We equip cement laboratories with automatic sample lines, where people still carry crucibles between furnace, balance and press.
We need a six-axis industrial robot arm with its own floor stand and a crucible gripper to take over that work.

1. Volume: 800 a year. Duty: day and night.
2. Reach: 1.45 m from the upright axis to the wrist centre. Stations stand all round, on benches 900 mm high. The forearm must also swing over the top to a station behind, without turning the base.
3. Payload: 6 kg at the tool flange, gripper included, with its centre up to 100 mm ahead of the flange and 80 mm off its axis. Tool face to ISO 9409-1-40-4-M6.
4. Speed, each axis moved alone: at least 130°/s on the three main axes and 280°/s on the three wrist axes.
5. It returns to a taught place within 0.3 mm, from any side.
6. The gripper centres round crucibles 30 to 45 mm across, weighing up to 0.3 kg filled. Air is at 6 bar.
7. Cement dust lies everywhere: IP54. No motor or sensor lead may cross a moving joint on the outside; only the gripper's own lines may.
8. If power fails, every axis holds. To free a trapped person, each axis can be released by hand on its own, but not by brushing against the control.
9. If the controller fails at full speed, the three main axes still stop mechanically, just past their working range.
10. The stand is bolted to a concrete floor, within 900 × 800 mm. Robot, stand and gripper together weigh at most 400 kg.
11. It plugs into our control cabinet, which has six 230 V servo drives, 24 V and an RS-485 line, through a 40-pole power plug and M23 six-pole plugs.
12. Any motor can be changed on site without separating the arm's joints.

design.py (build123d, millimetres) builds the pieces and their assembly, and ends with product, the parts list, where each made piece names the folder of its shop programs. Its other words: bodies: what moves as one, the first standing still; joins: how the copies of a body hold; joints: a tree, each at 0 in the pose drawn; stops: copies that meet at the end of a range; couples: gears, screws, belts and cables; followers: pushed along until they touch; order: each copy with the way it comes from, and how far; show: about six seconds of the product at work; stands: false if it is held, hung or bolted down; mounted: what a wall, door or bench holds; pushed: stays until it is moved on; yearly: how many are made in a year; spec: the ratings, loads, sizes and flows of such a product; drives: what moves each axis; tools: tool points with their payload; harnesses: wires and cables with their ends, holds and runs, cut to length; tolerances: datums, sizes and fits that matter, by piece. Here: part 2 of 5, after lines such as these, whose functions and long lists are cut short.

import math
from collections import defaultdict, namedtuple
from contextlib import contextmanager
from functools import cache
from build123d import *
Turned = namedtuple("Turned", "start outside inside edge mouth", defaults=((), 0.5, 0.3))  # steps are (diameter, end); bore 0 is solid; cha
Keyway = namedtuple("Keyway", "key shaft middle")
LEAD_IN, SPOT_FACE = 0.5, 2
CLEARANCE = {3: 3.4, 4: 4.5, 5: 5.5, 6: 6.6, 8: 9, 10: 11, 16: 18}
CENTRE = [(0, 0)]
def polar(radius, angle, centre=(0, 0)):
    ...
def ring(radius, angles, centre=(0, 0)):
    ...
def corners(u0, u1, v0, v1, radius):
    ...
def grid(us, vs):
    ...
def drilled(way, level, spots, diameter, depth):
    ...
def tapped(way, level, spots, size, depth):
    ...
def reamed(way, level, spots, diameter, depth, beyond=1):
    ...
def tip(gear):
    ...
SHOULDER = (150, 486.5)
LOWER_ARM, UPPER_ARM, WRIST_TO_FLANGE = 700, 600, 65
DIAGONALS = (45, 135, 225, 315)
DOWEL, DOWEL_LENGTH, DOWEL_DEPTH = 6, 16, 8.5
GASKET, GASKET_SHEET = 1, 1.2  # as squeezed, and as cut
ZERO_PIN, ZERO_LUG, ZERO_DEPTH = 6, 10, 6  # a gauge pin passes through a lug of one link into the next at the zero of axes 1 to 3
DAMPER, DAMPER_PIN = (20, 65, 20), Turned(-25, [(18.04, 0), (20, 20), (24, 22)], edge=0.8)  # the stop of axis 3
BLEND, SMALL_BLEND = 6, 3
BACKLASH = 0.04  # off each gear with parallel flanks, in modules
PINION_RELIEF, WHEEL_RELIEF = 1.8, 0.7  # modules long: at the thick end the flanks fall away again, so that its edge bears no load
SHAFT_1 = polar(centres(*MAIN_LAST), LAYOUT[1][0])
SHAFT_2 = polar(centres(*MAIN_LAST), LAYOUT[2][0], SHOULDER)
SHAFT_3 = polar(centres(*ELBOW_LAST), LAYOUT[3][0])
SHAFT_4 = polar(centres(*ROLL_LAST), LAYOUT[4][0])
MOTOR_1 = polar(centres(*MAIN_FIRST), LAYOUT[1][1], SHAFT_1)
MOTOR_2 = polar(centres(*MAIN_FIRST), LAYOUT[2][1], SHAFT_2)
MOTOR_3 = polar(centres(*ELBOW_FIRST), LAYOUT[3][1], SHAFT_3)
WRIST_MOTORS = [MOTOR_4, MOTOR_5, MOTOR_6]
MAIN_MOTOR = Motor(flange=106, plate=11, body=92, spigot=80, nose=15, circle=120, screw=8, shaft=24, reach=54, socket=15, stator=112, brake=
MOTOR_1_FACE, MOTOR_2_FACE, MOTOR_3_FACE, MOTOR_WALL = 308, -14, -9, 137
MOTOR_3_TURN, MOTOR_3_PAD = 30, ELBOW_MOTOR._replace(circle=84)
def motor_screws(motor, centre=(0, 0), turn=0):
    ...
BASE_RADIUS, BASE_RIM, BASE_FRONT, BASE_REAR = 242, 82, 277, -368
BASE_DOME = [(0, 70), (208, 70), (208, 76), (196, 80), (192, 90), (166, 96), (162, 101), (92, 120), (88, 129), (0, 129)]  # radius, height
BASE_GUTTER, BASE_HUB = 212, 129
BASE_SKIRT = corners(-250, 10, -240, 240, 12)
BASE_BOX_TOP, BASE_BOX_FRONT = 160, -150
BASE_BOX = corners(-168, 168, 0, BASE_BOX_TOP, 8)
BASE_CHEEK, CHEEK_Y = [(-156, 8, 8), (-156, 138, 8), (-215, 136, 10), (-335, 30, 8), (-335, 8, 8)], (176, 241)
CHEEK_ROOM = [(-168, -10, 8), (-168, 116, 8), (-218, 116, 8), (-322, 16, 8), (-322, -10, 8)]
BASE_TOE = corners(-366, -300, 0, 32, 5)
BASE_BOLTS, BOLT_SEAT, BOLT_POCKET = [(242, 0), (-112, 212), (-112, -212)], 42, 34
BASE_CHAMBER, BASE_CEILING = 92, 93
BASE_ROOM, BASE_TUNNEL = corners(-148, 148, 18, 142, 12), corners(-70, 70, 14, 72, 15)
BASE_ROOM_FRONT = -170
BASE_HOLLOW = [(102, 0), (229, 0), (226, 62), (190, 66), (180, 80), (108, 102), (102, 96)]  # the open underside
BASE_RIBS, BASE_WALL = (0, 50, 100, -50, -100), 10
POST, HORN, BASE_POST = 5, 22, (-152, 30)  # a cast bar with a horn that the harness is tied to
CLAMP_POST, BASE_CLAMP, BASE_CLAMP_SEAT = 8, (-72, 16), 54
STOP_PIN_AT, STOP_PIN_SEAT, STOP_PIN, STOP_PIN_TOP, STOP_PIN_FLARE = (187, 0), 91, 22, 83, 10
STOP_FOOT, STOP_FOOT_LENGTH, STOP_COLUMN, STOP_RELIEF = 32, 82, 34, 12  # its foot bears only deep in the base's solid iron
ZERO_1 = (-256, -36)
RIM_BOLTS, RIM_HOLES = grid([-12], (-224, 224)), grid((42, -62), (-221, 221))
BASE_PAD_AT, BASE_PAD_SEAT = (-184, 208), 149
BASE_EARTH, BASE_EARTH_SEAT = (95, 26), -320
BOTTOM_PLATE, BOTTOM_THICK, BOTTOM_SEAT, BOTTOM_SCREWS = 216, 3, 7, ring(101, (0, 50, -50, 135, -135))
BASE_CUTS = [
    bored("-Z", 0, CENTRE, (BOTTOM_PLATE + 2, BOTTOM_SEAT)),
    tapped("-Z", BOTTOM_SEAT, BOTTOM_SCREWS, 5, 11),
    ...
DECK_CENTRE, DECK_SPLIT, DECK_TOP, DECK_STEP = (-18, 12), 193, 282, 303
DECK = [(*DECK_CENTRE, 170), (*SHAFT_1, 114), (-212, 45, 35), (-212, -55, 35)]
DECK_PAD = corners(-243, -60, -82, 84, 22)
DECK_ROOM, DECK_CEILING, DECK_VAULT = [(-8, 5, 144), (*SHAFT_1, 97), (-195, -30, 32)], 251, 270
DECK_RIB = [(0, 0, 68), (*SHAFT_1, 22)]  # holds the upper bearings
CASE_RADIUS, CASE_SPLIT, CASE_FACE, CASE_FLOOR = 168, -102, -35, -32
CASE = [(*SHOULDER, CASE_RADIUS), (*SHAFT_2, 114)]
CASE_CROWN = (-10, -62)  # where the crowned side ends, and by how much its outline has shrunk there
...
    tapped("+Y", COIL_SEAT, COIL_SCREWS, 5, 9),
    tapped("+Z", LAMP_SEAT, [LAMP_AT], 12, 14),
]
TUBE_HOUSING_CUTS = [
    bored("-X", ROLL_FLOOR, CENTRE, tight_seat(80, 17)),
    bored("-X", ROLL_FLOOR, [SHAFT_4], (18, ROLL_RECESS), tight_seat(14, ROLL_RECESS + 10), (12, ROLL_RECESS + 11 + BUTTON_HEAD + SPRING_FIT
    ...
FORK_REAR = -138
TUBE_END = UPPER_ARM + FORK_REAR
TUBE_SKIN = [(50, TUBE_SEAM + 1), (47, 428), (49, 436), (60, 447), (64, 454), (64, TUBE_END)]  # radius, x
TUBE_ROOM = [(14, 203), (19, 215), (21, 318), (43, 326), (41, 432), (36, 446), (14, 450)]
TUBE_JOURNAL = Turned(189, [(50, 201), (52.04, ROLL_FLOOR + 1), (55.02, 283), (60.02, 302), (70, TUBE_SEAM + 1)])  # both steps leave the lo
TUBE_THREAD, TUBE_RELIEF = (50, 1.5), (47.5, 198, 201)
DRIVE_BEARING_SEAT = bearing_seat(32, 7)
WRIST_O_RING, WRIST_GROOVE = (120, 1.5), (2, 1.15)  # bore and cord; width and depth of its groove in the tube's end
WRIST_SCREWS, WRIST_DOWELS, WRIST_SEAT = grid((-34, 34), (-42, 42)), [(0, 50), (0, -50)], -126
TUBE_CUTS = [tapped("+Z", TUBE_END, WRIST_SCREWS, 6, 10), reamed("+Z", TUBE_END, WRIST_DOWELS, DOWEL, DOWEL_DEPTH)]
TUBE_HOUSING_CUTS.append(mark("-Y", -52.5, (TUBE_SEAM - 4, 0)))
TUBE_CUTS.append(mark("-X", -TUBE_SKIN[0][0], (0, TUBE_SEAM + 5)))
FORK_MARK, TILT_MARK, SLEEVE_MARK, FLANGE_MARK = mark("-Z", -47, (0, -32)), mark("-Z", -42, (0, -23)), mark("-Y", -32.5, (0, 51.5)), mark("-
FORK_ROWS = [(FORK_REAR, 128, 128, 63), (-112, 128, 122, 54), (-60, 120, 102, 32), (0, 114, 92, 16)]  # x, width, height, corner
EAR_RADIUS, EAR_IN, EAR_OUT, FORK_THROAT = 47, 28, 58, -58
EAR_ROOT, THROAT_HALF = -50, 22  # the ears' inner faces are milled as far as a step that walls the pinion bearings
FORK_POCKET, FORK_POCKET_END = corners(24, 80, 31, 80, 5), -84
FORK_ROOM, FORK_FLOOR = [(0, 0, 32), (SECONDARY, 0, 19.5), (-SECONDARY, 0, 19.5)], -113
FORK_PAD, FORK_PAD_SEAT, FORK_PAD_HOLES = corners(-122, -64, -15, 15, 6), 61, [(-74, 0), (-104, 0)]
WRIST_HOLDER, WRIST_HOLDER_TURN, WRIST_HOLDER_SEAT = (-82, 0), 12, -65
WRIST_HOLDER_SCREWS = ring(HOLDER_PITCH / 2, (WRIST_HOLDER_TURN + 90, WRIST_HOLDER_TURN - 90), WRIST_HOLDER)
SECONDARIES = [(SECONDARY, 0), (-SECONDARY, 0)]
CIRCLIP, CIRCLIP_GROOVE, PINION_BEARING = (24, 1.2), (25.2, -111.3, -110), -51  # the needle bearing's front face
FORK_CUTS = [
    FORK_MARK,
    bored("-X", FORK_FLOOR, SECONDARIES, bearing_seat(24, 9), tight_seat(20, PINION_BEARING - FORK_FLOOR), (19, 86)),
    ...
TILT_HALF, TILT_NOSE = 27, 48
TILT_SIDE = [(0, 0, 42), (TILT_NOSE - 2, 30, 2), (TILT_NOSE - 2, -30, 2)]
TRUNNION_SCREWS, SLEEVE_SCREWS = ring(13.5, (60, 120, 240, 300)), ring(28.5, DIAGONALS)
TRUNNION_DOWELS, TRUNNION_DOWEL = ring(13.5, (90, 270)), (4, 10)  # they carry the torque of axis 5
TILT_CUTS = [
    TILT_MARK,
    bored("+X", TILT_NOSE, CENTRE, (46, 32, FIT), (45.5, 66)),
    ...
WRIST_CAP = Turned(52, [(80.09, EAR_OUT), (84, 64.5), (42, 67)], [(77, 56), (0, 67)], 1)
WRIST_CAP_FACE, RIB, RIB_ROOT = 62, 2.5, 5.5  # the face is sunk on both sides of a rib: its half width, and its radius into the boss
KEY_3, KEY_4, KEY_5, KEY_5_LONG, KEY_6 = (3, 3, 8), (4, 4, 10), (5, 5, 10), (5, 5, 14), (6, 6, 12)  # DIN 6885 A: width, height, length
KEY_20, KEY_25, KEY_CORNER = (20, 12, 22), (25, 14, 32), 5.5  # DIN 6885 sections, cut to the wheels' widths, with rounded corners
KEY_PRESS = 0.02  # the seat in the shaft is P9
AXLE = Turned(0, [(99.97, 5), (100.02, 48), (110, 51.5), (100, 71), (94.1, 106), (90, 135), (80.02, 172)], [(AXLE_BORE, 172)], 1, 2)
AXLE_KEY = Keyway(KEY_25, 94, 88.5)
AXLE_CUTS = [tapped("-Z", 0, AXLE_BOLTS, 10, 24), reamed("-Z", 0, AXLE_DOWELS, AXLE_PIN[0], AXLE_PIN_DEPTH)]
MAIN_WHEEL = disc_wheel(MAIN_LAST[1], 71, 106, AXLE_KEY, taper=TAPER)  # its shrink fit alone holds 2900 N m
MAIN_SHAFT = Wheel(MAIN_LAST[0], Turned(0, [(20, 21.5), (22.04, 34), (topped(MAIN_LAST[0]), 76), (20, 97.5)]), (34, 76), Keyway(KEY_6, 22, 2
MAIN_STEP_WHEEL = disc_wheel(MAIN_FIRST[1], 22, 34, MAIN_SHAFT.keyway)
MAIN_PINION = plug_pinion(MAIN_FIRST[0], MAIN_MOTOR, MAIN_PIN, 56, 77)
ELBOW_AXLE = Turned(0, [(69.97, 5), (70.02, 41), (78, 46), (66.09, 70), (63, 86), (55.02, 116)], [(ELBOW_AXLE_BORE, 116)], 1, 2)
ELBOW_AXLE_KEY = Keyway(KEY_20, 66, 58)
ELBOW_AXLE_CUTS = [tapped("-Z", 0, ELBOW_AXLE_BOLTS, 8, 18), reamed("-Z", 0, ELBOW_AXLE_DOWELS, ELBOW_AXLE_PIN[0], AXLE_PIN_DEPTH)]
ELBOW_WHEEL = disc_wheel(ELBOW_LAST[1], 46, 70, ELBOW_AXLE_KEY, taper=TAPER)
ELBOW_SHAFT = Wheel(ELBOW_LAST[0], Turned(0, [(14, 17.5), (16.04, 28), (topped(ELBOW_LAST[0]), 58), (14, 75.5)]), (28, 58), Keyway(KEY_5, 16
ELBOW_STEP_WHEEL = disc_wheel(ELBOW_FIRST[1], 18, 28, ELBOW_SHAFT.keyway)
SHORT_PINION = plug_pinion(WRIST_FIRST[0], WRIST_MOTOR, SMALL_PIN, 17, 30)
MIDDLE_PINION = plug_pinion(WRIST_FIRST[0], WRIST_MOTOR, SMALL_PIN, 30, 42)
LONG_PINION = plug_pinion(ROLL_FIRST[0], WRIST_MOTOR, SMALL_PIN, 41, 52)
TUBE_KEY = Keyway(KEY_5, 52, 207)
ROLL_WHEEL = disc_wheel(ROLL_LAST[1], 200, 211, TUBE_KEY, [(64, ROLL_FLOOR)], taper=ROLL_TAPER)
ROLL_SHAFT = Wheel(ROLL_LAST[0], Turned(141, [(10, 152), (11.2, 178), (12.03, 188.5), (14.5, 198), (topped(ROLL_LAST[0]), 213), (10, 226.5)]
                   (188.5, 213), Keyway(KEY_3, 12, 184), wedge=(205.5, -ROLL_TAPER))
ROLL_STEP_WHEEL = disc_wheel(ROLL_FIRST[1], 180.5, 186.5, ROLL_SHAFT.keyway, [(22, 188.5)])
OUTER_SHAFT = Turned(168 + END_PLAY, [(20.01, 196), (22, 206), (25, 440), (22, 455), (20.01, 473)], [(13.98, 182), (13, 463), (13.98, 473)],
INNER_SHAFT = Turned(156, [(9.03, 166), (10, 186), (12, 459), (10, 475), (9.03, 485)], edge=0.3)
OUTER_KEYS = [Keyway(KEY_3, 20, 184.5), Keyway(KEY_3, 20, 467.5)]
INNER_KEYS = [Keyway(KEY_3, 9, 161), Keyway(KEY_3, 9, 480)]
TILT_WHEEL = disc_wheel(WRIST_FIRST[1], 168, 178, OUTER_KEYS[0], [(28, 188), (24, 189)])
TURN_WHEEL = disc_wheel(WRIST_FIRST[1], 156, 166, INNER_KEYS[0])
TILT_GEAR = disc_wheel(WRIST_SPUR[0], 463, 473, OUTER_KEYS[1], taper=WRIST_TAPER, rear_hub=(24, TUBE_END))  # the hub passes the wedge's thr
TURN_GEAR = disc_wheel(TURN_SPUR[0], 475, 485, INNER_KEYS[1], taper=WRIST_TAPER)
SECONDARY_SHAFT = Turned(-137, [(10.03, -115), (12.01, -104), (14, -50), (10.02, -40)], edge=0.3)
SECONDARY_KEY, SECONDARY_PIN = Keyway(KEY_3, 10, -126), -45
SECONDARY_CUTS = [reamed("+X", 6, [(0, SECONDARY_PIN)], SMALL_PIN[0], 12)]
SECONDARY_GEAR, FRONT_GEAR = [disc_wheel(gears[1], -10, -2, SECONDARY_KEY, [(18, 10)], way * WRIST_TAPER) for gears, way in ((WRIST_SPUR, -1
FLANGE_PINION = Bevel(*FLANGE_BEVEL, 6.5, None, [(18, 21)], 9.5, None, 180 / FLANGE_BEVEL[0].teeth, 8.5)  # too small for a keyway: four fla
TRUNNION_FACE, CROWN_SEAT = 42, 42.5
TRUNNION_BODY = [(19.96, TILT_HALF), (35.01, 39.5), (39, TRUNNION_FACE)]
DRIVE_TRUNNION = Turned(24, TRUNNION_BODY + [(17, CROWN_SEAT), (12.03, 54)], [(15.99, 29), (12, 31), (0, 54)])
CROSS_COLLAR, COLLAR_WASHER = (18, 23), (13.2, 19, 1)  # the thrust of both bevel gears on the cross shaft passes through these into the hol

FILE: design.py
HOLLOW_TRUNNION = Turned(CROSS_COLLAR[1] + COLLAR_WASHER[2], TRUNNION_BODY, [(14, 30), (18.98, TRUNNION_FACE)])
TRUNNION_CUTS = [drilled("+Z", TRUNNION_FACE, TRUNNION_SCREWS, CLEARANCE[4], 16)]
DRIVE_TRUNNION_CUTS = TRUNNION_CUTS + [
    reamed("+Z", TRUNNION_FACE, TRUNNION_DOWELS, TRUNNION_DOWEL[0], 16),
    drilled("+Z", 54, CENTRE, CLEARANCE[4], 24),  # an anvil pin backs the cross shaft through this hole while its wheel is pressed on
]
CROWN_KEY = Keyway(KEY_4, 12, 48.5)
CROSS_SHAFT = Turned(-29, [(8.005, -23.7), (8.45, 12), (9.51, 21), CROSS_COLLAR, (13, CROWN_SEAT), (12.03, 54)], edge=0.3)
CROSS_FLATS, CROSS_FLATS_Z = FLANGE_PINION.flats + 0.01, [end for _, end in CROSS_SHAFT.outside[1:3]]
SLEEVE = Turned(18, [(45.96, TILT_NOSE), (65, 55)], [(41.99, 27), (34, 38), (36.99, 47), (42, 55)])
SLEEVE_CUTS = [drilled("+Z", 55, SLEEVE_SCREWS, CLEARANCE[3], 8), SLEEVE_MARK]
# The tool flange is ISO 9409-1-40-4-M6.
FLANGE = Turned(10, [(14.03, 27.5), (25.01, 45), (30, 56), (50, WRIST_TO_FLANGE)], [(0, 61), (25, WRIST_TO_FLANGE)])
FLANGE_SCREWS, FLANGE_DOWEL, FLANGE_KEY = ring(20, DIAGONALS), [(0, 20)], Keyway(KEY_5_LONG, 14, 19)
FLANGE_SPACER = (25.1, 28, 11)
FLANGE_CUTS = [tapped("+Z", WRIST_TO_FLANGE, FLANGE_SCREWS, 6, 11), reamed("+Z", WRIST_TO_FLANGE, FLANGE_DOWEL, DOWEL, 6), tapped("-Z", 10, CENTRE, 4, 10), FLANGE_MARK]

# ---------------------------------------------------------------- gripper: Z runs out from the flange, X to the left
STEM_END = 85
STEM = Turned(-3, [(24.95, 0), (58, 10), (24, STEM_END)], edge=1)  # its flange stays 2 from the fork's cast throat at both ends of axis 5
STEM_SCREWS = [(0, -6.5), (0, 6.5)]
STEM_CUTS = [drilled("-Z", 0, FLANGE_SCREWS, CLEARANCE[6], 11), reamed("-Z", 0, FLANGE_DOWEL, DOWEL, 6), tapped("+Z", STEM_END, STEM_SCREWS, 5, 15)]
GRIPPER_MIDDLE, GRIPPER_HALF, GRIPPER_PLATE = 18, (48, 32), 8
GRIPPER_BACK, GRIPPER_DEPTH, GRIPPER_END, GRIPPER_WEB = 12, 42, 5, 7
GRIPPER_RODS, GRIPPER_ROD = grid((-19, 19), [28]), 10
GRIPPER_SCREWS, GUARD_SCREWS, GUARD_THICK = grid((-21, 21), (-28, 28)), grid((-14, 14), [6]), 1.5
GUARD_HOLES, GUARD_LIP = GUARD_SCREWS + [(0, 20)], 9.5  # the lip is bent down over the jaws' ends, round one thickness
GRIPPER_PORTS, FITTING = [(-12, 6), (6, 6)], 16
JAW, JAW_OPEN, JAW_STROKE, JAW_FACE = (16, 58, 22), 35, 20, 40
JAW_RACK = (-62, 8), (4, 9), (12.5, 17.5)
FINGER_WIDTH, FINGER_FOOT, FINGER_SCREWS = 12, 12, (-9, 9)
FINGER = [(22, 0), (22, FINGER_FOOT), (-22, FINGER_FOOT), (-26, 17), (-30, 84), (-30, 112), (-32, 114), (-38, 114), (-40, 112), (-40, 0)]
FINGER_SEAT, FINGER_VEE, FINGER_VEE_ROOT = 98, (12, 5.5), 6  # a vee in each inner face (half width, depth) centres crucibles of 28 to 50
GRIPPER_TAPS = [tapped("+Y", GRIPPER_HALF[1], GUARD_SCREWS, 4, 9), tapped("-X", -GRIPPER_HALF[0], GRIPPER_PORTS, 5, 6)]
JAW_TAPS = [tapped("+Z", JAW_FACE, grid([0], FINGER_SCREWS), 4, 10)]
FINGER_CUTS = [drilled("+Y", FINGER_FOOT, grid(FINGER_SCREWS, [FINGER_WIDTH / 2]), CLEARANCE[4], FINGER_FOOT + 1)]

# ---------------------------------------------------------------- equipment on the elbow
SHEET = 5
CONDUIT_PLATE = [(20, 15, 6), (130, 15, 6), (205, 74, 6), (205, 122, 6), (20, 122, 6)]
TOP_HOLDER, REAR_HOLDER = (188, 97), (-92, -28)
COIL_PLATE = [(-104, -50, 6), (-104, -6, 6), (-45, 50, 6), (55, 50, 6), (55, -60, 6), (-45, -60, 6)]
COIL_AT, COIL_RADIUS, COIL_TIE = (15, -15), 57, (15, 33)
JUNCTION_BOX = (125, 80, 57)
JUNCTION_BOX_AT, JUNCTION_EARS, JUNCTION_EAR = (142, -20), grid((-70, 70), (-22, 22)), 3
BOX_PLATE = [(68, -56, 6), (216, -56, 6), (216, 16, 6), (74, 36, 6)]
VALVE, VALVE_SCREWS = (104, 26, 20), grid((-18, 18), [0])
VALVE_INLET, VALVE_PORTS = [(0, 10)], grid((-8, 8), [10])
BOX_GLANDS, BOX_BUSHES = [(-5, 25)], grid((-30, 0, 30), [15])
BOX_TAPS = [tapped("+Z", JUNCTION_BOX[2], VALVE_SCREWS, 3, 7)]
VALVE_TAPS = [tapped("-Y", -VALVE[1] / 2, VALVE_INLET, 5, 6), tapped("+Y", VALVE[1] / 2, VALVE_PORTS, 5, 6)]

# ---------------------------------------------------------------- connector plate and boards
PANEL_THICK = 4
PANEL_FACE = BASE_REAR - GASKET - PANEL_THICK
POWER_SOCKET_AT, POWER_WINDOW, POWER_SCREWS = (112, 80), (36, 86), grid((-16, 16), (-52, 52))
POWER_BACK, POWER_HEADERS = 16, {"drives": ((0, 13), (10, 52, 9)), "brakes": ((-8, -24), (10, 10, 9)), "thermistors": ((8, -24), (4, 7, 6))}
ROUND_SOCKETS, ROUND_SOCKET_HOLE, AIR_INLET_AT, EARTH_AT = [(58, 116), (58, 74)], 20, (58, 36), (24, 30)
BATTERY_AT, BATTERY_SCREWS = (24, 92), grid([0], (-34, 34))
BOARD_THICK, STANDOFF = 1.6, 8
MEASURING_BOARD, MEASURING_BOARD_AT, MEASURING_BOARD_HOLES = (140, 70), (-68, 58), grid((-65, 65), (-30, 30))
BRAKE_BOARD, BRAKE_BOARD_AT, BRAKE_BOARD_HOLES = (130, 40), (-68, 118), grid((-60, 0, 60), (-15, 15))
BUTTON_ROW = 9
BRAKE_BUTTONS = grid(range(-45, 46, 18), [BUTTON_ROW])
BUTTON_GUARD, BUTTON_WELL, BUTTON_GUARD_SCREWS = (150, 24, 8), 14, grid((-68, 68), [BUTTON_ROW])  # each button lies 5 deep in a well that only a fingertip enters

# ---------------------------------------------------------------- standard parts: bore, outside, width
TAPER_BEARINGS = {"32920": (100, 140, 25), "32916": (80, 110, 20), "32914": (70, 100, 20), "32912": (60, 85, 17), "32911": (55, 80, 17)}
BALL_BEARINGS = {"6807": (35, 47, 7), "6905": (25, 42, 9), "6805": (25, 37, 7), "6804": (20, 32, 7), "6901": (12, 24, 6), "688": (8, 16, 5)}
NEEDLE_BEARINGS = {"HK2016": (20, 26, 16), "HK1412": (14, 20, 12), "HK1312": (13, 19, 12), "HK1010": (10, 14, 10)}
NEEDLES = {"HK2016": (2, 26), "HK1412": (2, 19), "HK1312": (2, 18), "HK1010": (1.5, 18)}  # diameter, count
BEARINGS = TAPER_BEARINGS | BALL_BEARINGS | NEEDLE_BEARINGS
CAP_HEADS = {3: (5.5, 2.5), 4: (7, 3), 5: (8.5, 4), 6: (10, 5), 8: (13, 6), 10: (16, 8), 16: (24, 14)}  # ISO 4762: head, key
BUTTON_HEADS = {3: (5.7, 2), 4: (7.6, 2.5), 5: (9.5, 3), 6: (10.5, 4)}  # ISO 7380
WASHERS = {4: (4.3, 20, 1), 6: (6.4, 18, 1.6), 8: (8.4, 16, 1.6), 16: (17, 30, 3)}
SHIMS = {"32920": (130, 140), "32914": (90, 100), "6807": (43, 47), "bevel": (12.1, 18)}  # under these bearings' outer rings, and under the wrist's bevel wheels
BUFFER_SLEEVE, BUFFER_WELL = (6.4, 10, 4), 19  # the screw's head lies under the rubber's face
SINK = 11.2  # takes the head of ISO 10642 M5
O_RING_CORD = 2
CLAMP_BAND, CLAMP_LUG = 2, 6


# ================================================================ features
SEAM = Plane(origin=(0, SEAM_Y, 0), x_dir=(*polar(1, SEAM_SLANT), 0), z_dir=(*polar(1, SEAM_SLANT - 90), 0))
HATCH_FACE = Plane(origin=HATCH_AT, x_dir=(1, 0, 0), z_dir=(0, *polar(1, 180 - HATCH_SLANT)))
SIDES = {"X": (Plane.YZ, 1), "Y": (Plane.XZ, -1), "Z": (Plane.XY, 1), "S": (SEAM, -1), "H": (HATCH_FACE, 1)}  # S runs square to the elbow cover's seam, H to the arm's hatch
CUT, COMMON = Mode.SUBTRACT, Mode.INTERSECT


def across(axis, level):
    """The sketch plane across an axis at that coordinate."""
    plane, sense = SIDES[axis]
    return plane.offset(sense * level)


def toward(way):
    plane, sense = SIDES[way[1]]
    return plane.z_dir * (sense if way[0] == "+" else -sense)


def mouths(way, level, spots):
    """A place at each spot of a face, with z pointing out of the face."""
    plane = across(way[1], level)
    return [Plane(plane.from_local_coords(spot), plane.x_dir, toward(way)).location for spot in spots]


def band(circles, grow=0):
    """The face inside a band drawn round the circles; a tuple of outlines gives their union."""
    if isinstance(circles, tuple):
        first, *others = [band(outline, grow) for outline in circles]
        return first.fuse(*others).clean().face()
    outmost = [max(circles, key=lambda c: c[0] * u + c[1] * v + c[2]) for u, v in ring(1, [k / 2 + 0.1 for k in range(720)])]
    rim = [circle for circle, before in zip(outmost, outmost[-1:] + outmost) if circle != before]
    if not rim:
        u, v, radius = outmost[0]
        return Face(Wire.make_circle(radius + grow, Plane((u, v, 0))))
    leaves = [math.degrees(math.atan2(b[1] - a[1], b[0] - a[0]) - math.acos((a[2] - b[2]) / math.dist(a[:2], b[:2]))) for a, b in zip(rim, rim[1:] + rim)]
    pieces = []
    for circle, after, start, end in zip(rim, rim[1:] + rim, leaves[-1:] + leaves, leaves):
        arc = ring(circle[2] + grow, (start, start + (end - start) % 360 / 2, end), circle)
        pieces += [Edge.make_three_point_arc(*arc), Edge.make_line(arc[-1], polar(after[2] + grow, end, after))]
    return Face(Wire(pieces))


def extruded(axis, outline, start, end, edge=0, draft=0, grow=0):
    """An outline extruded from start to end along the axis, with draft, and rounded at its far edge."""
    way = toward(("+" if end > start else "-") + axis)
    with BuildPart(mode=Mode.PRIVATE) as feature:
        sketch = across(axis, start) * band(outline, grow)
        if draft:
            loft([sketch, across(axis, end) * band(outline, grow - abs(end - start) * math.tan(math.radians(draft)))], ruled=True)
        else:
            extrude(sketch, abs(end - start), dir=way)
        if edge:
            fillet(feature.faces().sort_by(Axis((0, 0, 0), way))[-1].edges(), edge)
    return feature.part


def boss(axis, outline, start, end, mode=Mode.ADD, **options):
    add(extruded(axis, outline, start, end, **options), mode=mode)


def studs(axis, spots, radius, start, end, mode=Mode.ADD, **options):
    add([extruded(axis, [(*spot, radius)], start, end, **options) for spot in spots], mode=mode)


def blend(radius):
    """Rounds the inside corner where the last feature meets the body."""
    fillet(edges(Select.NEW), radius)


def spun(points):
    """The solid that a (radius, height) outline sweeps round Z."""
    with BuildPart(mode=Mode.PRIVATE) as feature:
        with BuildSketch(Plane.XZ):
            Polygon(*[p for p, before in zip(points, points[-1:] + points) if p != before], align=None)
        revolve(axis=Axis.Z)
    return feature.part


def contour(start, steps, edge, sense=1):
    """The (radius, height) line of turned steps, with outer corners chamfered; sense is -1 in a bore."""
    points, air = [], -sense * math.inf
    sizes = [air] + [d for d, _ in steps] + [air]
    for before, (d, end), after in zip(sizes, steps, sizes[2:]):
        low, high = [min(edge, sense * (d - other) / 4) if d and sense * (d - other) > 0.7 else 0 for other in (before, after)]
        points += [(d / 2 - sense * low, start), (d / 2, start + low), (d / 2, end - high), (d / 2 - sense * high, end)]
        start = end
    return list(dict.fromkeys(points))


def lines_of(shape):
    """The outer and the inner line of a turned shape."""
    inside = shape.inside or [(0, shape.outside[-1][1])]
    return contour(shape.start, shape.outside, shape.edge), contour(shape.start, inside, shape.mouth, -1)


def turn(shape):
    outer, inner = lines_of(shape)
    on_axis = [z for r, z in inner if r == 0]
    add(spun(outer + [(r, z) for r, z in inner[::-1] if r or z in (min(on_axis), max(on_axis))]))


def machine(cuts):
    """Bores, drills, reams and taps the listed holes."""
    tools = []
    for cut in cuts:
        points, top = [(0, 0)], 0
        for diameter, depth, *fit in cut.steps:
            points += [(diameter / 2 + LEAD_IN, -top), (diameter / 2, -top - LEAD_IN)] if fit else [(diameter / 2, -top)]
            points.append((diameter / 2, -depth))
            top = depth
        point = 0 if cut.kind == "bore" else diameter / 2 * math.tan(math.radians(20))
        tool = spun(points + [(0, -top - point)])
        tools += [place * tool for place in mouths(cut.way, cut.level, cut.spots)]
    if tools:
        add(tools, mode=CUT)


def half_tooth(gear, radius, thinning):
    """Half the angle that an involute tooth of 20 degrees takes up at a radius."""
    pressure, pitch = math.radians(20), gear.module * gear.teeth / 2
    roll = math.acos(min(pitch * math.cos(pressure) / radius, 1))
    thick = math.pi / 2 + 2 * gear.shift * math.tan(pressure) - thinning / gear.module
    return math.degrees(thick / gear.teeth + math.tan(pressure) - pressure - math.tan(roll) + roll)


def thinning(wheel, level):
    """How much thinner than nominal a wheel's teeth are at a place along them."""
    if not wheel.wedge:
        return BACKLASH * wheel.gear.module
    middle, lean = wheel.wedge
    return 2 * (level - middle) * math.tan(math.radians(lean))


def tooth_gap(wheel, level):
    gear = wheel.gear
    top = tip(gear) / 2 + 0.1
    root = tip(gear) / 2 - 2.25 * gear.module
    form = root + 0.45 * gear.module
    thinner = thinning(wheel, level)
    flank = [polar(radius, 180 / gear.teeth - half_tooth(gear, radius, thinner)) for radius in (form, (2 * form + top) / 3, top)]
    foot = (root, flank[0][1] - 0.2 * (gear.module + min(thinner, 0)))
    with BuildSketch(Plane.XY.offset(level), mode=Mode.PRIVATE) as gap:
        with BuildLine():
            Polyline((root, 0), foot, flank[0])
            ThreePointArc(*flank)
            Line(flank[-1], (top + gear.module, 0))
            mirror(about=Plane.XZ)
        make_face()
    return gap.sketch


def wedge_levels(wheel):
    """The thick end of wedge teeth, where its relief ends, and the thin end."""
    thick, thin = wheel.teeth[::1 if wheel.wedge[1] > 0 else -1]
    length = WHEEL_RELIEF if wheel.shape.inside else PINION_RELIEF
    return thick, round(thick + math.copysign(length * wheel.gear.module, thin - thick), 1), thin


def cut_teeth(wheel):
    """Cuts the tooth gaps; the first lies on +X."""
    over = 1 if wheel.shape.inside else 0
    start, end = wheel.teeth[0] - over, wheel.teeth[1] + over
    if wheel.wedge and wheel.shape.inside:
        cutter = loft([tooth_gap(wheel, start), tooth_gap(wheel, end)], ruled=True, mode=Mode.PRIVATE)
    elif wheel.wedge:
        thick, crest, thin = wedge_levels(wheel)
        relief = Pos(0, 0, 2 * (thick - crest)) * tooth_gap(wheel, 2 * crest - thick)
        cutter = loft([relief, tooth_gap(wheel, crest), tooth_gap(wheel, thin)], ruled=True, mode=Mode.PRIVATE)
    else:
        cutter = extrude(tooth_gap(wheel, start), end - start, dir=(0, 0, 1), mode=Mode.PRIVATE)
    add([Rot(0, 0, 360 * k / wheel.gear.teeth) * cutter for k in range(wheel.gear.teeth)], mode=CUT)


def key_floor(keyway):
    return round(keyway.shaft) / 2 - 0.6 * keyway.key[1]


def key_roof(keyway):
    return key_floor(keyway) + keyway.key[1] + 0.2


def key_outline(key, middle=0):
    width, _, length = key
    return corners(-width / 2, width / 2, middle - length / 2, middle + length / 2, min(width / 2, KEY_CORNER))


def cut_key_seat(keyway):
    """DIN 6885 seat on the shaft's +X side."""
    boss("X", key_outline(keyway.key, keyway.middle), key_floor(keyway), key_floor(keyway) + keyway.key[1], grow=-KEY_PRESS / 2, mode=CUT)


def cut_face_groove(o_ring_size, level):
    """An O-ring's groove in a face that looks toward +Z."""
    width, depth = WRIST_GROOVE
    add(Pos(0, 0, level - depth) * washer(sum(o_ring_size) - width, sum(o_ring_size) + width, 2 * depth), mode=CUT)


def block(x, y, z, mode=Mode.ADD):
    """A box between two coordinates on each axis."""
    add(Solid.make_box(*[abs(b - a) for a, b in (x, y, z)], Plane((min(x), min(y), min(z)))), mode=mode)


def plate(outline, thickness, *holes):
    """A flat piece; holes are (spots, diameter)."""
    with BuildPart() as piece:
        extrude(outline, thickness, dir=(0, 0, 1))
        for spots, diameter in holes:
            with Locations(*spots):
                Hole(diameter / 2)
    return piece.part


def machined(casting, cuts):
    with BuildPart() as piece:
        add(casting)
        machine(cuts)
    return piece.part


# ================================================================ castings
def base_hollow():
    """The ring of pockets between the ribs of the underside."""
    with BuildPart() as room:
        add(spun(BASE_HOLLOW))
        block((-BASE_RADIUS, BASE_BOX_FRONT + 4), (-BASE_RADIUS, BASE_RADIUS), (0, BASE_HUB), CUT)
        boss("X", BASE_TUNNEL, -BASE_RADIUS, 0, grow=BASE_WALL, mode=CUT)
        for angle in BASE_RIBS:
            boss("Z", [(0, 0, BASE_WALL / 2), (*polar(BASE_RADIUS, angle), BASE_WALL / 2)], 0, BASE_HUB, mode=CUT)
        studs("Z", BASE_BOLTS, BOLT_POCKET + 20, 0, BASE_HUB, mode=CUT)
        studs("Z", [STOP_PIN_AT], STOP_COLUMN, 0, BASE_HUB, mode=CUT)
        studs("Z", RIM_BOLTS, 20, BASE_HUB, BOLT_SEAT, mode=CUT)
        studs("Z", RIM_HOLES, 12, BASE_HUB, BOLT_SEAT + 12, mode=CUT)
    return room.part


def base_casting():
    with BuildPart() as base:
        studs("Z", CENTRE, BASE_RADIUS, 0, BASE_RIM, edge=7, draft=1.5)
        boss("Z", BASE_SKIRT, 0, BASE_RIM, edge=5, draft=1)
        studs("Z", CENTRE, BASE_GUTTER, BASE_RIM + 5, BASE_RIM - 6, edge=4, mode=CUT)
        add(spun(BASE_DOME))
        boss("X", BASE_BOX, BASE_REAR, BASE_BOX_FRONT, edge=6)
        blend(SMALL_BLEND)
        for side in (1, -1):
            boss("Y", BASE_CHEEK, side * CHEEK_Y[0], side * CHEEK_Y[1], edge=5)
            boss("Y", BASE_TOE, side * (CHEEK_Y[0] - 20), side * (CHEEK_Y[1] - 2), edge=3)
        studs("Z", [STOP_PIN_AT], 32, BASE_RIM - 8, STOP_PIN_SEAT, draft=32)
        x, y = BASE_PAD_AT
        boss("Z", corners(x - 31, x + 31, y - 26, y + 26, 6), BASE_PAD_SEAT - 8, BASE_PAD_SEAT)
        for x, y in BASE_BOLTS:  # each pocket opens outward
            ends = ((x + 8, y), (x + 60, y)) if y == 0 else ((x, y), (x, y * 1.3))
            pocket = [c for u, v in ends for c in corners(u - BOLT_POCKET, u + BOLT_POCKET, v - BOLT_POCKET, v + BOLT_POCKET, 10)]
            boss("Z", pocket, BASE_HUB, BOLT_SEAT + SPOT_FACE, edge=4, mode=CUT)
        boss("Z", corners(215, BASE_FRONT, -29, 29, 9), 0, BOLT_SEAT + SPOT_FACE, edge=3, draft=1.5)
        studs("Z", CENTRE, BASE_CHAMBER, 0, BASE_CEILING, edge=25, draft=2, mode=CUT)
        add(base_hollow(), mode=CUT)
        for side in (1, -1):
            boss("Y", CHEEK_ROOM, side * (CHEEK_Y[0] + BASE_WALL), side * (CHEEK_Y[1] - BASE_WALL - 2), edge=4, mode=CUT)
        boss("X", BASE_ROOM, BASE_REAR + 18, BASE_ROOM_FRONT + 8, edge=10, grow=8, mode=CUT)
        boss("X", BASE_ROOM, BASE_REAR, BASE_ROOM_FRONT, edge=10, mode=CUT)
        boss("X", BASE_TUNNEL, BASE_ROOM_FRONT - 20, -40, mode=CUT)
        studs("Z", BOTTOM_SCREWS, 7, 0, 30, edge=3)
        boss("X", [(*BASE_EARTH, 8), (BASE_EARTH[0], 9, 8)], BASE_EARTH_SEAT, BASE_EARTH_SEAT + 16, edge=3)
        studs("Y", [BASE_POST], POST, -75, 75)
        blend(SMALL_BLEND)
        studs("X", [(0, BASE_POST[1])], POST - 1, BASE_POST[0], BASE_POST[0] - HORN, edge=2)
        studs("Z", [BASE_CLAMP], CLAMP_POST, BASE_CEILING, BASE_CLAMP_SEAT)
        blend(SMALL_BLEND)
    return base.part


def make_base():
    return machined(base_casting(), BASE_CUTS)


def tower_room():
    """The dry space that takes the harness from axle 1 to axle 2."""
    with BuildPart() as room:
        boss("Y", TOWER, TOWER_BACK + TOWER_WALL, TOWER_FACE, grow=-TOWER_WALL)
        block((-100, 200), (-100, 100), (0, TOWER_FLOOR), CUT)
        boss("Y", CASE_ROOM, CASE_SPLIT, CASE_FLOOR + 12, edge=8, grow=10, mode=CUT)
        studs("Y", [SHOULDER], 68, CASE_FLOOR, 30, edge=4, draft=2, mode=CUT)
        studs("Y", TOWER_SCREWS, 8, TOWER_FACE, TOWER_FACE - 24, edge=5, mode=CUT)
        for at, level in TOWER_CLAMPS:
            studs("Y", [at], CLAMP_POST, level, TOWER_BACK, draft=-1.5, mode=CUT)
    return room.part

def oil_dome():
    """The air space over gear case 1, round the motor's seat and the pinion shaft's boss, with the gallery that vents both bearing pockets into it."""
    with BuildPart() as room:
        for outline in OIL_DOME:
            boss("Z", outline, DECK_VAULT - 12, OIL_DOME_TOP, edge=4)
        boss("Z", DECK_RIB, DECK_CEILING, OIL_GALLERY_Z[0], grow=1, mode=CUT)
        studs("Z", [SHAFT_1], 18, DECK_CEILING, DECK_STEP, mode=CUT)
        boss("Z", OIL_GALLERY, *OIL_GALLERY_Z)
    return room.part


def crowned_case():
    """The outside of the upright gear case of axis 2."""
    with BuildPart() as case:
        loft([across("Y", level) * band(CASE, grow) for level, grow in ((CASE_SPLIT, 0), (CASE_FACE, 0), CASE_CROWN)], ruled=True)
        fillet(case.edges().filter_by_position(Axis.Y, CASE_FACE - 1, CASE_FACE + 1), 2 * BLEND)
    return case.part


def frame_casting():
    with BuildPart() as frame:
        boss("Z", DECK, DECK_SPLIT, DECK_TOP, edge=8)
        boss("Z", DECK_PAD, DECK_TOP - 12, DECK_STEP, edge=5)
        studs("Z", [SHAFT_1], 19, DECK_TOP - 5, DECK_STEP - 7, edge=4)
        blend(BLEND)
        boss("Z", MOTOR_1_PAD, DECK_TOP, MOTOR_1_FACE)
        blend(SMALL_BLEND)
        studs("Y", [DRAIN_PLUG], 16, DRAIN_FACE - 20, DRAIN_FACE)
        blend(BLEND)
        add(crowned_case())
        boss("Y", [(*spot, 14) for spot in motor_screws(MAIN_MOTOR, MOTOR_2)], MOTOR_2_FACE, CASE_CROWN[0], mode=CUT)
        boss("Y", CASE_PAD, CASE_SPLIT + 1, CASE_FACE - 2, edge=3)
        boss("Y", EYE, *EYE_Y, edge=4)
        studs("Y", [EYE[0][:2]], EYE_HOLE / 2, EYE_Y[0] - 1, EYE_Y[1] + 1, mode=CUT)
        boss("Y", TOWER, TOWER_BACK, TOWER_FACE)
        boss("Z", corners(-84, 133, TOWER_BACK + 2, TOWER_FACE - 4, 6), DECK_TOP - 20, TOWER_FLOOR + 3)
        studs("Y", [SHOULDER], 100, CASE_CROWN[0] - 1, CASE_CROWN[0] + 9, draft=42)
        blend(BLEND)
        studs("Y", [SHAFT_2], 33, CASE_FACE, 8, edge=6, draft=2)
        blend(BLEND)
        studs("Y", [MOTOR_2], 51, CASE_FACE, CASE_SPLIT + 1, edge=6)
        boss("Y", MOTOR_2_PAD, MOTOR_2_FACE, CASE_FACE - 10, edge=7)
        # oil rooms
        boss("Z", DECK_ROOM, DECK_SPLIT, DECK_VAULT, edge=10, mode=CUT)
        boss("Z", DECK_RIB, DECK_VAULT + 2, DECK_CEILING, edge=3)
        blend(BLEND)
        studs("Z", [MOTOR_1], WINDOW_1 / 2, MOTOR_1_FACE, DECK_CEILING - 10, mode=CUT)
        studs("Z", [MOTOR_1], 37, MOTOR_1_FACE, DECK_TOP - 2, edge=2, mode=CUT)
        add(oil_dome(), mode=CUT)
        studs("Y", [DRAIN_PLUG], 11, 130, DRAIN_FACE - 18, mode=CUT)
        boss("Y", CASE_ROOM, CASE_SPLIT, CASE_FLOOR - 28, edge=4, mode=CUT)
        boss("Y", [CASE_ROOM[0], (*SHAFT_2, 26)], CASE_SPLIT, CASE_FLOOR, edge=2, grow=-3, mode=CUT)
        studs("Y", [MOTOR_2], WINDOW_2 / 2, MOTOR_2_FACE, CASE_SPLIT + 7, edge=4, mode=CUT)
        studs("Y", [MOTOR_2], 37, MOTOR_2_FACE, CASE_FACE - 3, edge=2, mode=CUT)
        add(tower_room(), mode=CUT)
        studs("X", [LEAD_HOLE_1], LEAD_HOLE / 2, -95, -70, mode=CUT)
        studs("X", [LEAD_HOLE_2], LEAD_HOLE / 2, 120, 140, mode=CUT)
    return frame.part


def make_frame():
    return machined(frame_casting(), FRAME_CUTS)


def gear_cover_1_casting():
    under = DECK_SPLIT - COVER_1_THICK
    with BuildPart() as cover:
        boss("Z", DECK, DECK_SPLIT, under, edge=2, draft=2)
        studs("Z", CENTRE, COVER_HUB_RADIUS + 12, under + 1, BASE_HUB + 3, edge=5, draft=12)
        blend(BLEND)
        boss("Z", [(*SHAFT_1, 22), (0, 0, 40)], under, under - 18, edge=5, draft=3)
        blend(SMALL_BLEND)
        for u, v in DOG_LUGS:
            studs("Z", [(u, v)], DOG_LUG, under, under - DOG_LUG_HEIGHT, edge=2, draft=1)
        boss("Z", [(*ZERO_1, ZERO_LUG), (ZERO_1[0] + 20, ZERO_1[1], ZERO_LUG + 4)], DECK_SPLIT, under + 2, draft=2)
    return cover.part


def make_gear_cover_1():
    return machined(gear_cover_1_casting(), COVER_1_CUTS)


def gear_cover_2_casting():
    outer = CASE_SPLIT - COVER_2_THICK
    with BuildPart() as cover:
        boss("Y", CASE, CASE_SPLIT, outer, edge=2, draft=2)
        boss("Y", CASE_ROOM, CASE_SPLIT, CASE_SPLIT - 2, mode=CUT)
        studs("Y", [SHOULDER], COVER_HUB_RADIUS + 30, outer, COVER_2_FACE, draft=56)
        studs("Y", [SHAFT_2], 21, outer, outer - 23, edge=4, draft=5)
        boss("Y", [(*SHOULDER, COVER_HUB_RADIUS), (*SHAFT_2, 24)], outer + 2, COVER_2_HUB)
        blend(BLEND)
        boss("Y", COVER_2_TAB, outer, COVER_2_FACE + 1, edge=2)
        for side in STOP_FLANKS:
            boss("Y", at_stop(side, STOP_BLOCK), outer, STOP_BLOCK_END, edge=1)
            boss("Y", at_stop(side, STOP_BED), outer, STOP_PAD_SEAT)
        studs("Y", STOP_PAD_SCREWS, 7, outer, CASE_SPLIT)  # their holes stay blind
        studs("Y", [COVER_2_ZERO], ZERO_LUG, outer, COVER_2_FACE)
        studs("Y", [COVER_2_DRAIN], PLUG_BOSS, outer, COVER_2_PLUG_SEAT - SPOT_FACE, edge=1, draft=5)
    return cover.part


def make_gear_cover_2():
    return machined(gear_cover_2_casting(), COVER_2_CUTS)


def tower_cover_casting():
    inner = TOWER_FACE + GASKET
    outer = inner + TOWER_COVER_THICK
    with BuildPart() as cover:
        boss("Y", TOWER, inner, outer, edge=3, draft=2)
        for spot in TOWER_STUDS:
            studs("Y", [spot], 11, outer - 1, outer + 6, edge=2, draft=5)
            blend(SMALL_BLEND)
        boss("Y", [TOWER_CAP], outer - 1, outer + 16, edge=4, draft=5)
        blend(SMALL_BLEND)
        boss("Y", [TOWER_CAP], inner, outer + 10, edge=3, draft=5, grow=-6, mode=CUT)
    return cover.part


def make_tower_cover():
    return machined(tower_cover_casting(), TOWER_COVER_CUTS)


def arm_beam(wall):
    """The beam's skin, or with a wall the room in it; a ridge runs along the parting line."""
    sections = []
    for z, outer, inner, half in ARM_ROWS:
        x, r = half - ARM_CORNER, ARM_CORNER
        outline = corners(ARM_RIDGE - half, half - ARM_RIDGE, outer, inner, r) + [(side * x, (outer + inner) / 2, r) for side in (1, -1)]
        sections.append(across("Z", z) * band(outline, -wall))
    with BuildPart() as beam:
        loft(sections, ruled=True)
    return beam.part


def arm_bead():
    width, height = ARM_BEAD
    with BuildPart() as bead:
        for z, outer, inner, half in ARM_ROWS:
            with BuildSketch(Plane.XY.offset(z)), Locations((0, (outer + inner) / 2)):
                Rectangle(2 * (half + height), width)
        loft(ruled=True)
    return bead.part


def lower_arm_casting():
    y, z = BUFFER_AT
    with BuildPart() as room:
        add(arm_beam(ARM_WALL))
        studs("Y", CENTRE, LOW_HUB_RADIUS - 4, LOW_HUB_IN, LOW_HUB_FLOOR, mode=CUT)
        studs("Y", [ELBOW], TOP_HUB_RADIUS - 4, TOP_HUB_IN, TOP_HUB_FLOOR, mode=CUT)
        studs("Y", CENTRE, LOW_HUB_MOUTH / 2, LOW_HUB_OUT, LOW_HUB_FLOOR)
        studs("Y", [ELBOW], TOP_HUB_MOUTH / 2, TOP_HUB_OUT, TOP_HUB_FLOOR)
        for u, v, horn in ARM_POSTS:
            studs("X", [(u, v)], POST, -70, 70, mode=CUT)
            studs("Z", [(0, u)], POST - 1, v, v + horn, edge=2, mode=CUT)
    with BuildPart() as arm:
        add(arm_beam(0))
        studs("Y", CENTRE, LOW_HUB_RADIUS, LOW_HUB_IN, LOW_HUB_OUT, edge=6)
        blend(BLEND)
        studs("Y", [ELBOW], TOP_HUB_RADIUS, TOP_HUB_IN, TOP_HUB_OUT, edge=6)
        blend(BLEND)
        for disc, level in ARM_DISCS[::-1]:
            boss("Y", [disc], level - 10, level, edge=2)
        blend(SMALL_BLEND)
        boss("Y", [ARM_DISCS[0][0]], ARM_DISCS[0][1] + 2, ARM_DISCS[0][1] - 3, edge=2, grow=-6, mode=CUT)
        boss("X", corners(y - 25, y + 25, z - 30, z + 30, 7), BUFFER_SEAT - 14, BUFFER_SEAT)
        blend(SMALL_BLEND)
        boss("Y", [(*ARM_BOLT_AT, 11), (ARM_BOLT_AT[0] + 22, ARM_BOLT_AT[1], 20)], ARM_BOLT_SEAT, ARM_BOLT_SEAT - 32, edge=4)
        blend(BLEND)
        for (level, spot), hub in zip(ARM_ZEROS.items(), (CENTRE[0], ELBOW)):
            boss("Y", [(*spot, ZERO_LUG), (*hub, 2 * ZERO_LUG)], level, level - ZERO_THICK, edge=2)
        boss("Y", STOP_LUG, ARM_ROWS[0][2], STOP_LUG_END, edge=1)
        blend(SMALL_BLEND)
        boss("H", HATCH, -ARM_WALL, 0, grow=HATCH_RIM)
        add(arm_bead())
        add(room.part, mode=CUT)
        boss("H", HATCH, 0, -2 * ARM_WALL, mode=CUT)
        boss("Y", DAMPER_BOSS, DAMPER_3_SEAT + SPOT_FACE, DAMPER_3_SEAT + DAMPER_PIN.start - 5, edge=4)
    return arm.part


def make_lower_arm():
    return machined(lower_arm_casting(), ARM_CUTS)


@cache
def elbow_skin(wall):
    """Housing and cover as one body, or with a wall the room in them."""
    with BuildPart() as bulge:
        boss("Y", BULGE, SEAM_Y, BULGE_FACE - wall, edge=14 - wall, grow=-wall)
        boss("X", BULGE_SECTION, -200, 200, grow=-wall, mode=COMMON)
    with BuildPart() as skin:
        boss("Y", ELBOW_SIDE, ELBOW_RIGHT, ELBOW_LEFT - wall, edge=12 - wall, grow=-wall)
        boss("X", ELBOW_SECTION, -200, 200, grow=-wall, mode=COMMON)
        boss("Z", ELBOW_PLAN, -200, 200, grow=-wall, mode=COMMON)
        block((-200, 112 + wall), (ELBOW_RIGHT, CASE_3_SPLIT + 4 + wall), (-200, 200), CUT)
        add(bulge.part)
    return skin.part


def elbow_housing_casting():
    with BuildPart() as room:
        add(elbow_skin(ELBOW_WALL))
        block((FRONT_WALL, ELBOW_FRONT), (-200, 200), (-200, 200), CUT)
        studs("S", SEAM_SCREWS, ELBOW_BOSS, 5, -24, edge=4, mode=CUT)
        studs("Z", TOP_PADS, ELBOW_BOSS, TOP_PAD_SEAT, TOP_PAD_SEAT - 20, edge=3, mode=CUT)
        block((CASE_3_ROOM[0][2], FRONT_WALL), (ELBOW_RIGHT, LUG_ROOT), LUG_ROOT_Z, CUT)
    with BuildPart() as housing:
        add(elbow_skin(0))
        add(room.part, mode=CUT)
        boss("X", ROLL_CASE, FRONT_WALL + 1, ELBOW_FRONT)
        studs("X", WRIST_MOTORS, WRIST_MOTOR_PAD, FRONT_WALL + 2, MOTOR_WALL)
        studs("X", ROLL_SCREWS, 7, FRONT_WALL + 2, MOTOR_WALL)
        studs("X", [SHAFT_4], 12, FRONT_WALL + 2, MOTOR_WALL)
        studs("X", WRIST_MOTORS, WRIST_MOTOR_PAD + 0.5, MOTOR_WALL, MOTOR_WALL - 2 * SPOT_FACE, mode=CUT)
        split(bisect_by=SEAM, keep=Keep.TOP)
        boss("Y", CASE_3_ROOM, CASE_3_SPLIT, CASE_3_BACK, edge=5, grow=CASE_3_WALL)
        studs("Y", CENTRE, 52, CASE_3_FLOOR, 4, edge=3, draft=21)
        studs("Y", [SHAFT_3], 16, CASE_3_FLOOR, 15, edge=4)
        pad = [(*spot, 11) for spot in motor_screws(MOTOR_3_PAD, MOTOR_3, MOTOR_3_TURN)]
        boss("Y", pad, CASE_3_FLOOR, MOTOR_3_FACE, grow=-0.5)
        boss("Y", pad, MOTOR_3_FACE, SEAM_Y, mode=CUT)
        boss("Y", [ELBOW_LUG], LUG_ROOT, ELBOW_LUG_END, edge=1.5)
        studs("Y", [ELBOW_POST], POST + 2, CASE_3_FLOOR, ELBOW_BRIDGE + 3, edge=2)
        boss("Y", [(*ELBOW_POST, POST), (*ELBOW_HORN, POST)], ELBOW_BRIDGE - 9, ELBOW_BRIDGE)
        studs("Y", [ELBOW_HORN], POST - 1, ELBOW_BRIDGE, ELBOW_BRIDGE + HORN, edge=2)
        for rib in BELLY_RIBS:
            boss("Z", rib, BELLY + 5, BELLY, edge=1.5)
            blend(SMALL_BLEND)
        boss("Z", BELLY_BEAD, BELLY + 5, BELLY + 1, edge=1.5)
        studs("Z", TOP_PADS, 12, TOP_PAD_SEAT - 9, TOP_PAD_SEAT)
        boss("Y", CASE_3_ROOM, CASE_3_SPLIT, CASE_3_FLOOR, edge=2, mode=CUT)
    return housing.part


def make_elbow_housing():
    return machined(elbow_housing_casting(), ELBOW_CUTS)


def elbow_cover_casting():
    flutes = [[(u, v, 6), (u * 1.2, v, 7) if abs(v) < 50 else (u, v * 1.2, 7)] for u, v in SEAM_SCREWS]
    with BuildPart() as room:
        add(elbow_skin(ELBOW_WALL))
        for flute in flutes:
            boss("S", flute, -5, 200, grow=4, mode=CUT)
        for spots, seat in ((BOX_SCREWS, BOX_SEAT), (COIL_SCREWS, COIL_SEAT)):  # their holes stay blind
            studs("Y", spots, 6, seat, seat - 15, edge=2, mode=CUT)
    with BuildPart() as cover:
        add(elbow_skin(0))
        studs("Z", [LAMP_AT], 14, 50, LAMP_SEAT)
        blend(SMALL_BLEND)
        studs("Y", BOX_SCREWS, 9, ELBOW_LEFT - 2, BOX_SEAT)
        studs("Y", COIL_SCREWS, 9, BULGE_FACE - 2, COIL_SEAT)
        add(room.part, mode=CUT)
        studs("Z", [LAMP_AT], 8, 40, LAMP_SEAT - 10, mode=CUT)
        studs("Y", [USER_HOLE_AT], LEAD_HOLE / 2, ELBOW_LEFT, ELBOW_LEFT - ELBOW_WALL - 1, mode=CUT)
        split(bisect_by=across("S", GASKET), keep=Keep.BOTTOM)
        for flute in flutes:
            boss("S", flute, SEAM_SEAT, 200, mode=CUT)
    return cover.part


def make_elbow_cover():
    return machined(elbow_cover_casting(), ELBOW_COVER_CUTS)


def gear_cover_3_casting():
    outer = CASE_3_SPLIT - COVER_3_THICK
    with BuildPart() as cover:
        boss("Y", CASE_3_ROOM, CASE_3_SPLIT, outer, draft=2, grow=CASE_3_WALL)
        add(mouths("-Y", outer, CENTRE)[0] * spun([(0, 0), (82, 0), (66, 8), (58, 17), (56, outer - COVER_3_FACE), (0, outer - COVER_3_FACE)]))
        boss("Y", [(*SHAFT_3, 18), (0, 0, 25)], outer, outer - 16, edge=5, draft=3)
        boss("Y", [(*ZERO_3, ZERO_LUG), (0, 0, ZERO_LUG)], outer, COVER_3_FACE)
        studs("Y", COVER_3_PLUGS, PLUG_BOSS, outer, COVER_3_PLUG_SEAT - SPOT_FACE, edge=1, draft=5)
    return cover.part


def make_gear_cover_3():
    return machined(gear_cover_3_casting(), COVER_3_CUTS)


def tube_housing_casting():
    with BuildPart() as room:
        boss("X", ROLL_ROOM, ELBOW_FRONT, ROLL_FLOOR, edge=2)
        studs("X", ROLL_SCREWS[3:] + ROLL_DOWELS[1:], 8, ELBOW_FRONT, ROLL_FLOOR, mode=CUT)
        studs("X", [SHAFT_4], 43, ELBOW_FRONT, ROLL_SEAT - 10)
        studs("X", CENTRE, 36, ROLL_FLOOR - 5, TUBE_SEAM)
        boss("X", [(0, 0, OIL_PORT[2] + 3), (*SHAFT_4, OIL_PORT[2])], *OIL_PORT[:2])
    with BuildPart() as housing:
        boss("X", ROLL_CASE, ELBOW_FRONT, ROLL_FACE, edge=15)
        add(Plane.YZ * spun(NECK))
        blend(BLEND)
        for y, z in ROLL_SCREWS:
            for radius, floor in ((7, ROLL_FACE - 2), (3.5, ROLL_SEAT + SPOT_FACE)):
                boss("X", [(y, z, radius), (y * 1.3, z * 1.3, 9)], floor, TUBE_SEAM, mode=CUT)
        boss("X", HUMP, ROLL_FLOOR, TUBE_SEAM)
        blend(BLEND)
        studs("Y", [LEVEL_PLUG], PLUG_BOSS, -60, LEVEL_PLUG_SEAT - SPOT_FACE, edge=1)
        add(room.part, mode=CUT)
    return housing.part


def make_tube_housing():
    return machined(tube_housing_casting(), TUBE_HOUSING_CUTS)


def fork_casting():
    with BuildPart() as fork:
        for x, width, height, corner in FORK_ROWS:
            with BuildSketch(across("X", x)):
                RectangleRounded(width, height, corner)
        loft(ruled=True)
        for side in (1, -1):
            studs("Y", CENTRE, EAR_RADIUS, 0, side * EAR_OUT, edge=4)
            studs("Y", CENTRE, EAR_RADIUS - 2, side * EAR_OUT, side * (EAR_OUT + 5), mode=CUT)
            boss("Z", FORK_PAD, 0, side * FORK_PAD_SEAT, edge=2)
            blend(SMALL_BLEND)
            boss("Z", [(-122, side * 62, 3), (-50, side * 58, 3), (-80, side * 50, 3)], -RIB, RIB)  # the parting rib, its swelling, and its end round the ear
            boss("Z", [(-110, side * 62, 4), (-100, side * 61.5, 4), (-105, side * 55, 4)], -2 * RIB, 2 * RIB)
            boss("Z", corners(EAR_RADIUS - 6, EAR_RADIUS + 1.5, *sorted((side * (EAR_IN + 6), side * (EAR_OUT - 1))), 3), -RIB, RIB)
            for up in (1, -1):
                boss("X", [(side * y, up * z, r) for y, z, r in FORK_POCKET], WRIST_SEAT, FORK_POCKET_END, mode=CUT)
        boss("Y", [(*spot, 10) for spot in WRIST_HOLDER_SCREWS], -50, WRIST_HOLDER_SEAT)
        boss("Z", corners(FORK_THROAT, 80, -THROAT_HALF, THROAT_HALF, 5), -80, 80, mode=CUT)
        block((EAR_ROOT, 80), (-EAR_IN, EAR_IN), (-80, 80), CUT)
        boss("X", FORK_ROOM, FORK_REAR, FORK_FLOOR, mode=CUT)
        boss("X", corners(-21, 21, -27, 27, 14), FORK_FLOOR - 1, FORK_THROAT - 8, edge=6, mode=CUT)
    return fork.part


def make_fork():
    diameter, start, end = CIRCLIP_GROOVE
    with BuildPart() as fork:
        add(fork_casting())
        machine(FORK_CUTS)
        studs("X", SECONDARIES, diameter / 2, start, end, mode=CUT)
    return fork.part


def tilt_housing_casting():
    with BuildPart() as housing:
        boss("Y", TILT_SIDE, -TILT_HALF, TILT_HALF)
    return housing.part


def make_tilt_housing():
    return machined(tilt_housing_casting(), TILT_CUTS)


def arm_tube_lines(journal=TUBE_JOURNAL):
    """The arm tube's outer and inner line."""
    radius, depth = DRIVE_BEARING_SEAT[0] / 2, DRIVE_BEARING_SEAT[1]
    rear, front = [[(radius + LEAD_IN, end), (radius, end + way * LEAD_IN), (radius, end + way * depth), (TUBE_ROOM[0][0], end + way * depth)]
                   for end, way in ((TUBE_JOURNAL.start, 1), (TUBE_END, -1))]
    return lines_of(journal)[0][:-2] + [(journal.outside[-1][0] / 2, TUBE_SEAM + 1)] + TUBE_SKIN, rear + TUBE_ROOM + front[::-1]


def make_arm_tube():
    outer, inner = arm_tube_lines()
    diameter, start, end = TUBE_RELIEF
    with BuildPart() as tube:
        add(spun(outer + inner[::-1]))
        add(spun([(diameter / 2, start), (diameter, start), (diameter, end), (diameter / 2, end)]), mode=CUT)
        cut_face_groove(WRIST_O_RING, TUBE_END)
        cut_key_seat(TUBE_KEY)
        machine(TUBE_CUTS)
    return tube.part


def lathe_piece(shape, cuts=(), keyways=()):
    with BuildPart() as piece:
        turn(shape)
        machine(cuts)
        for keyway in keyways:
            cut_key_seat(keyway)
    return piece.part


# ================================================================ gears and shafts
def toothed(wheel):
    with BuildPart() as piece:
        turn(wheel.shape)
        if wheel.shape.inside:
            half = wheel.keyway.key[0] / 2
            block((0, key_roof(wheel.keyway)), (-half, half), (wheel.shape.start, wheel.shape.outside[-1][1]), CUT)
        elif wheel.keyway:
            cut_key_seat(wheel.keyway)
        machine(wheel.cuts)
        cut_teeth(wheel)
    return piece.part


def make_main_wheel():
    return toothed(MAIN_WHEEL)


def make_main_shaft():
    return toothed(MAIN_SHAFT)


def make_main_step_wheel():
    return toothed(MAIN_STEP_WHEEL)


def make_main_pinion():
    return toothed(MAIN_PINION)


def make_elbow_wheel():
    return toothed(ELBOW_WHEEL)


def make_elbow_shaft():
    return toothed(ELBOW_SHAFT)


def make_elbow_step_wheel():
    return toothed(ELBOW_STEP_WHEEL)


def make_short_pinion():
    return toothed(SHORT_PINION)


def make_middle_pinion():
    return toothed(MIDDLE_PINION)


def make_long_pinion():
    return toothed(LONG_PINION)


def make_roll_wheel():
    return toothed(ROLL_WHEEL)


def make_roll_shaft():
    return toothed(ROLL_SHAFT)


def make_roll_step_wheel():
    return toothed(ROLL_STEP_WHEEL)


def make_tilt_wheel():
    return toothed(TILT_WHEEL)


def make_turn_wheel():
    return toothed(TURN_WHEEL)

def make_tilt_gear():
    return toothed(TILT_GEAR)


def make_turn_gear():
    return toothed(TURN_GEAR)


def make_secondary_gear():
    return toothed(SECONDARY_GEAR)


def make_front_secondary_gear():
    return toothed(FRONT_GEAR)


def make_main_axle():
    return lathe_piece(AXLE, AXLE_CUTS, [AXLE_KEY])


def make_elbow_axle():
    return lathe_piece(ELBOW_AXLE, ELBOW_AXLE_CUTS, [ELBOW_AXLE_KEY])


def make_outer_shaft():
    return lathe_piece(OUTER_SHAFT, keyways=OUTER_KEYS)


def make_inner_shaft():
    return lathe_piece(INNER_SHAFT, keyways=INNER_KEYS)


def make_secondary_shaft():
    return lathe_piece(SECONDARY_SHAFT, SECONDARY_CUTS, [SECONDARY_KEY])


def make_drive_trunnion():
    return lathe_piece(DRIVE_TRUNNION, DRIVE_TRUNNION_CUTS, [CROWN_KEY])


def make_hollow_trunnion():
    return lathe_piece(HOLLOW_TRUNNION, TRUNNION_CUTS)


def make_cross_shaft():
    start, end = CROSS_FLATS_Z
    with BuildPart() as shaft:
        turn(CROSS_SHAFT)
        with BuildSketch(Plane.XY.offset(start)):
            Circle(CROSS_FLATS)
            Rectangle(CROSS_FLATS, CROSS_FLATS, mode=CUT)
        extrude(amount=end - start, mode=CUT)
        cut_key_seat(CROWN_KEY)
    return shaft.part


def make_flange_sleeve():
    with BuildPart() as sleeve:
        turn(SLEEVE)
        block((-TILT_HALF, TILT_HALF), (-40, 40), (0, WRIST_TO_FLANGE), COMMON)  # flats pass between the fork's ears
        machine(SLEEVE_CUTS)
    return sleeve.part


def make_tool_flange():
    return lathe_piece(FLANGE, FLANGE_CUTS, [FLANGE_KEY])


def wrist_cap_rib():
    """The outline of the boss with the rib across it."""
    (rim, _), (hub, _) = WRIST_CAP.outside[1:]
    with BuildSketch(mode=Mode.PRIVATE) as outline:
        Circle(hub / 2)
        SlotOverall(rim + 12, 2 * RIB)
        fillet(outline.vertices().filter_by_position(Axis.X, -hub / 2, hub / 2), RIB_ROOT)
    return outline.face()


def make_wrist_cap():
    with BuildPart() as cap:
        turn(WRIST_CAP)
        extrude(across("Z", WRIST_CAP_FACE) * (band([(0, 0, EAR_OUT)]) - wrist_cap_rib()), 10, dir=(0, 0, 1), mode=CUT)
    return cap.part


def make_stop_dog():
    return plate(band([(0, 0, DOG_HALF), (-DOG_LENGTH, 0, DOG_HALF)]), DOG_THICK, (CENTRE, DOG_BORE))


def make_damper_pin():
    return lathe_piece(DAMPER_PIN)
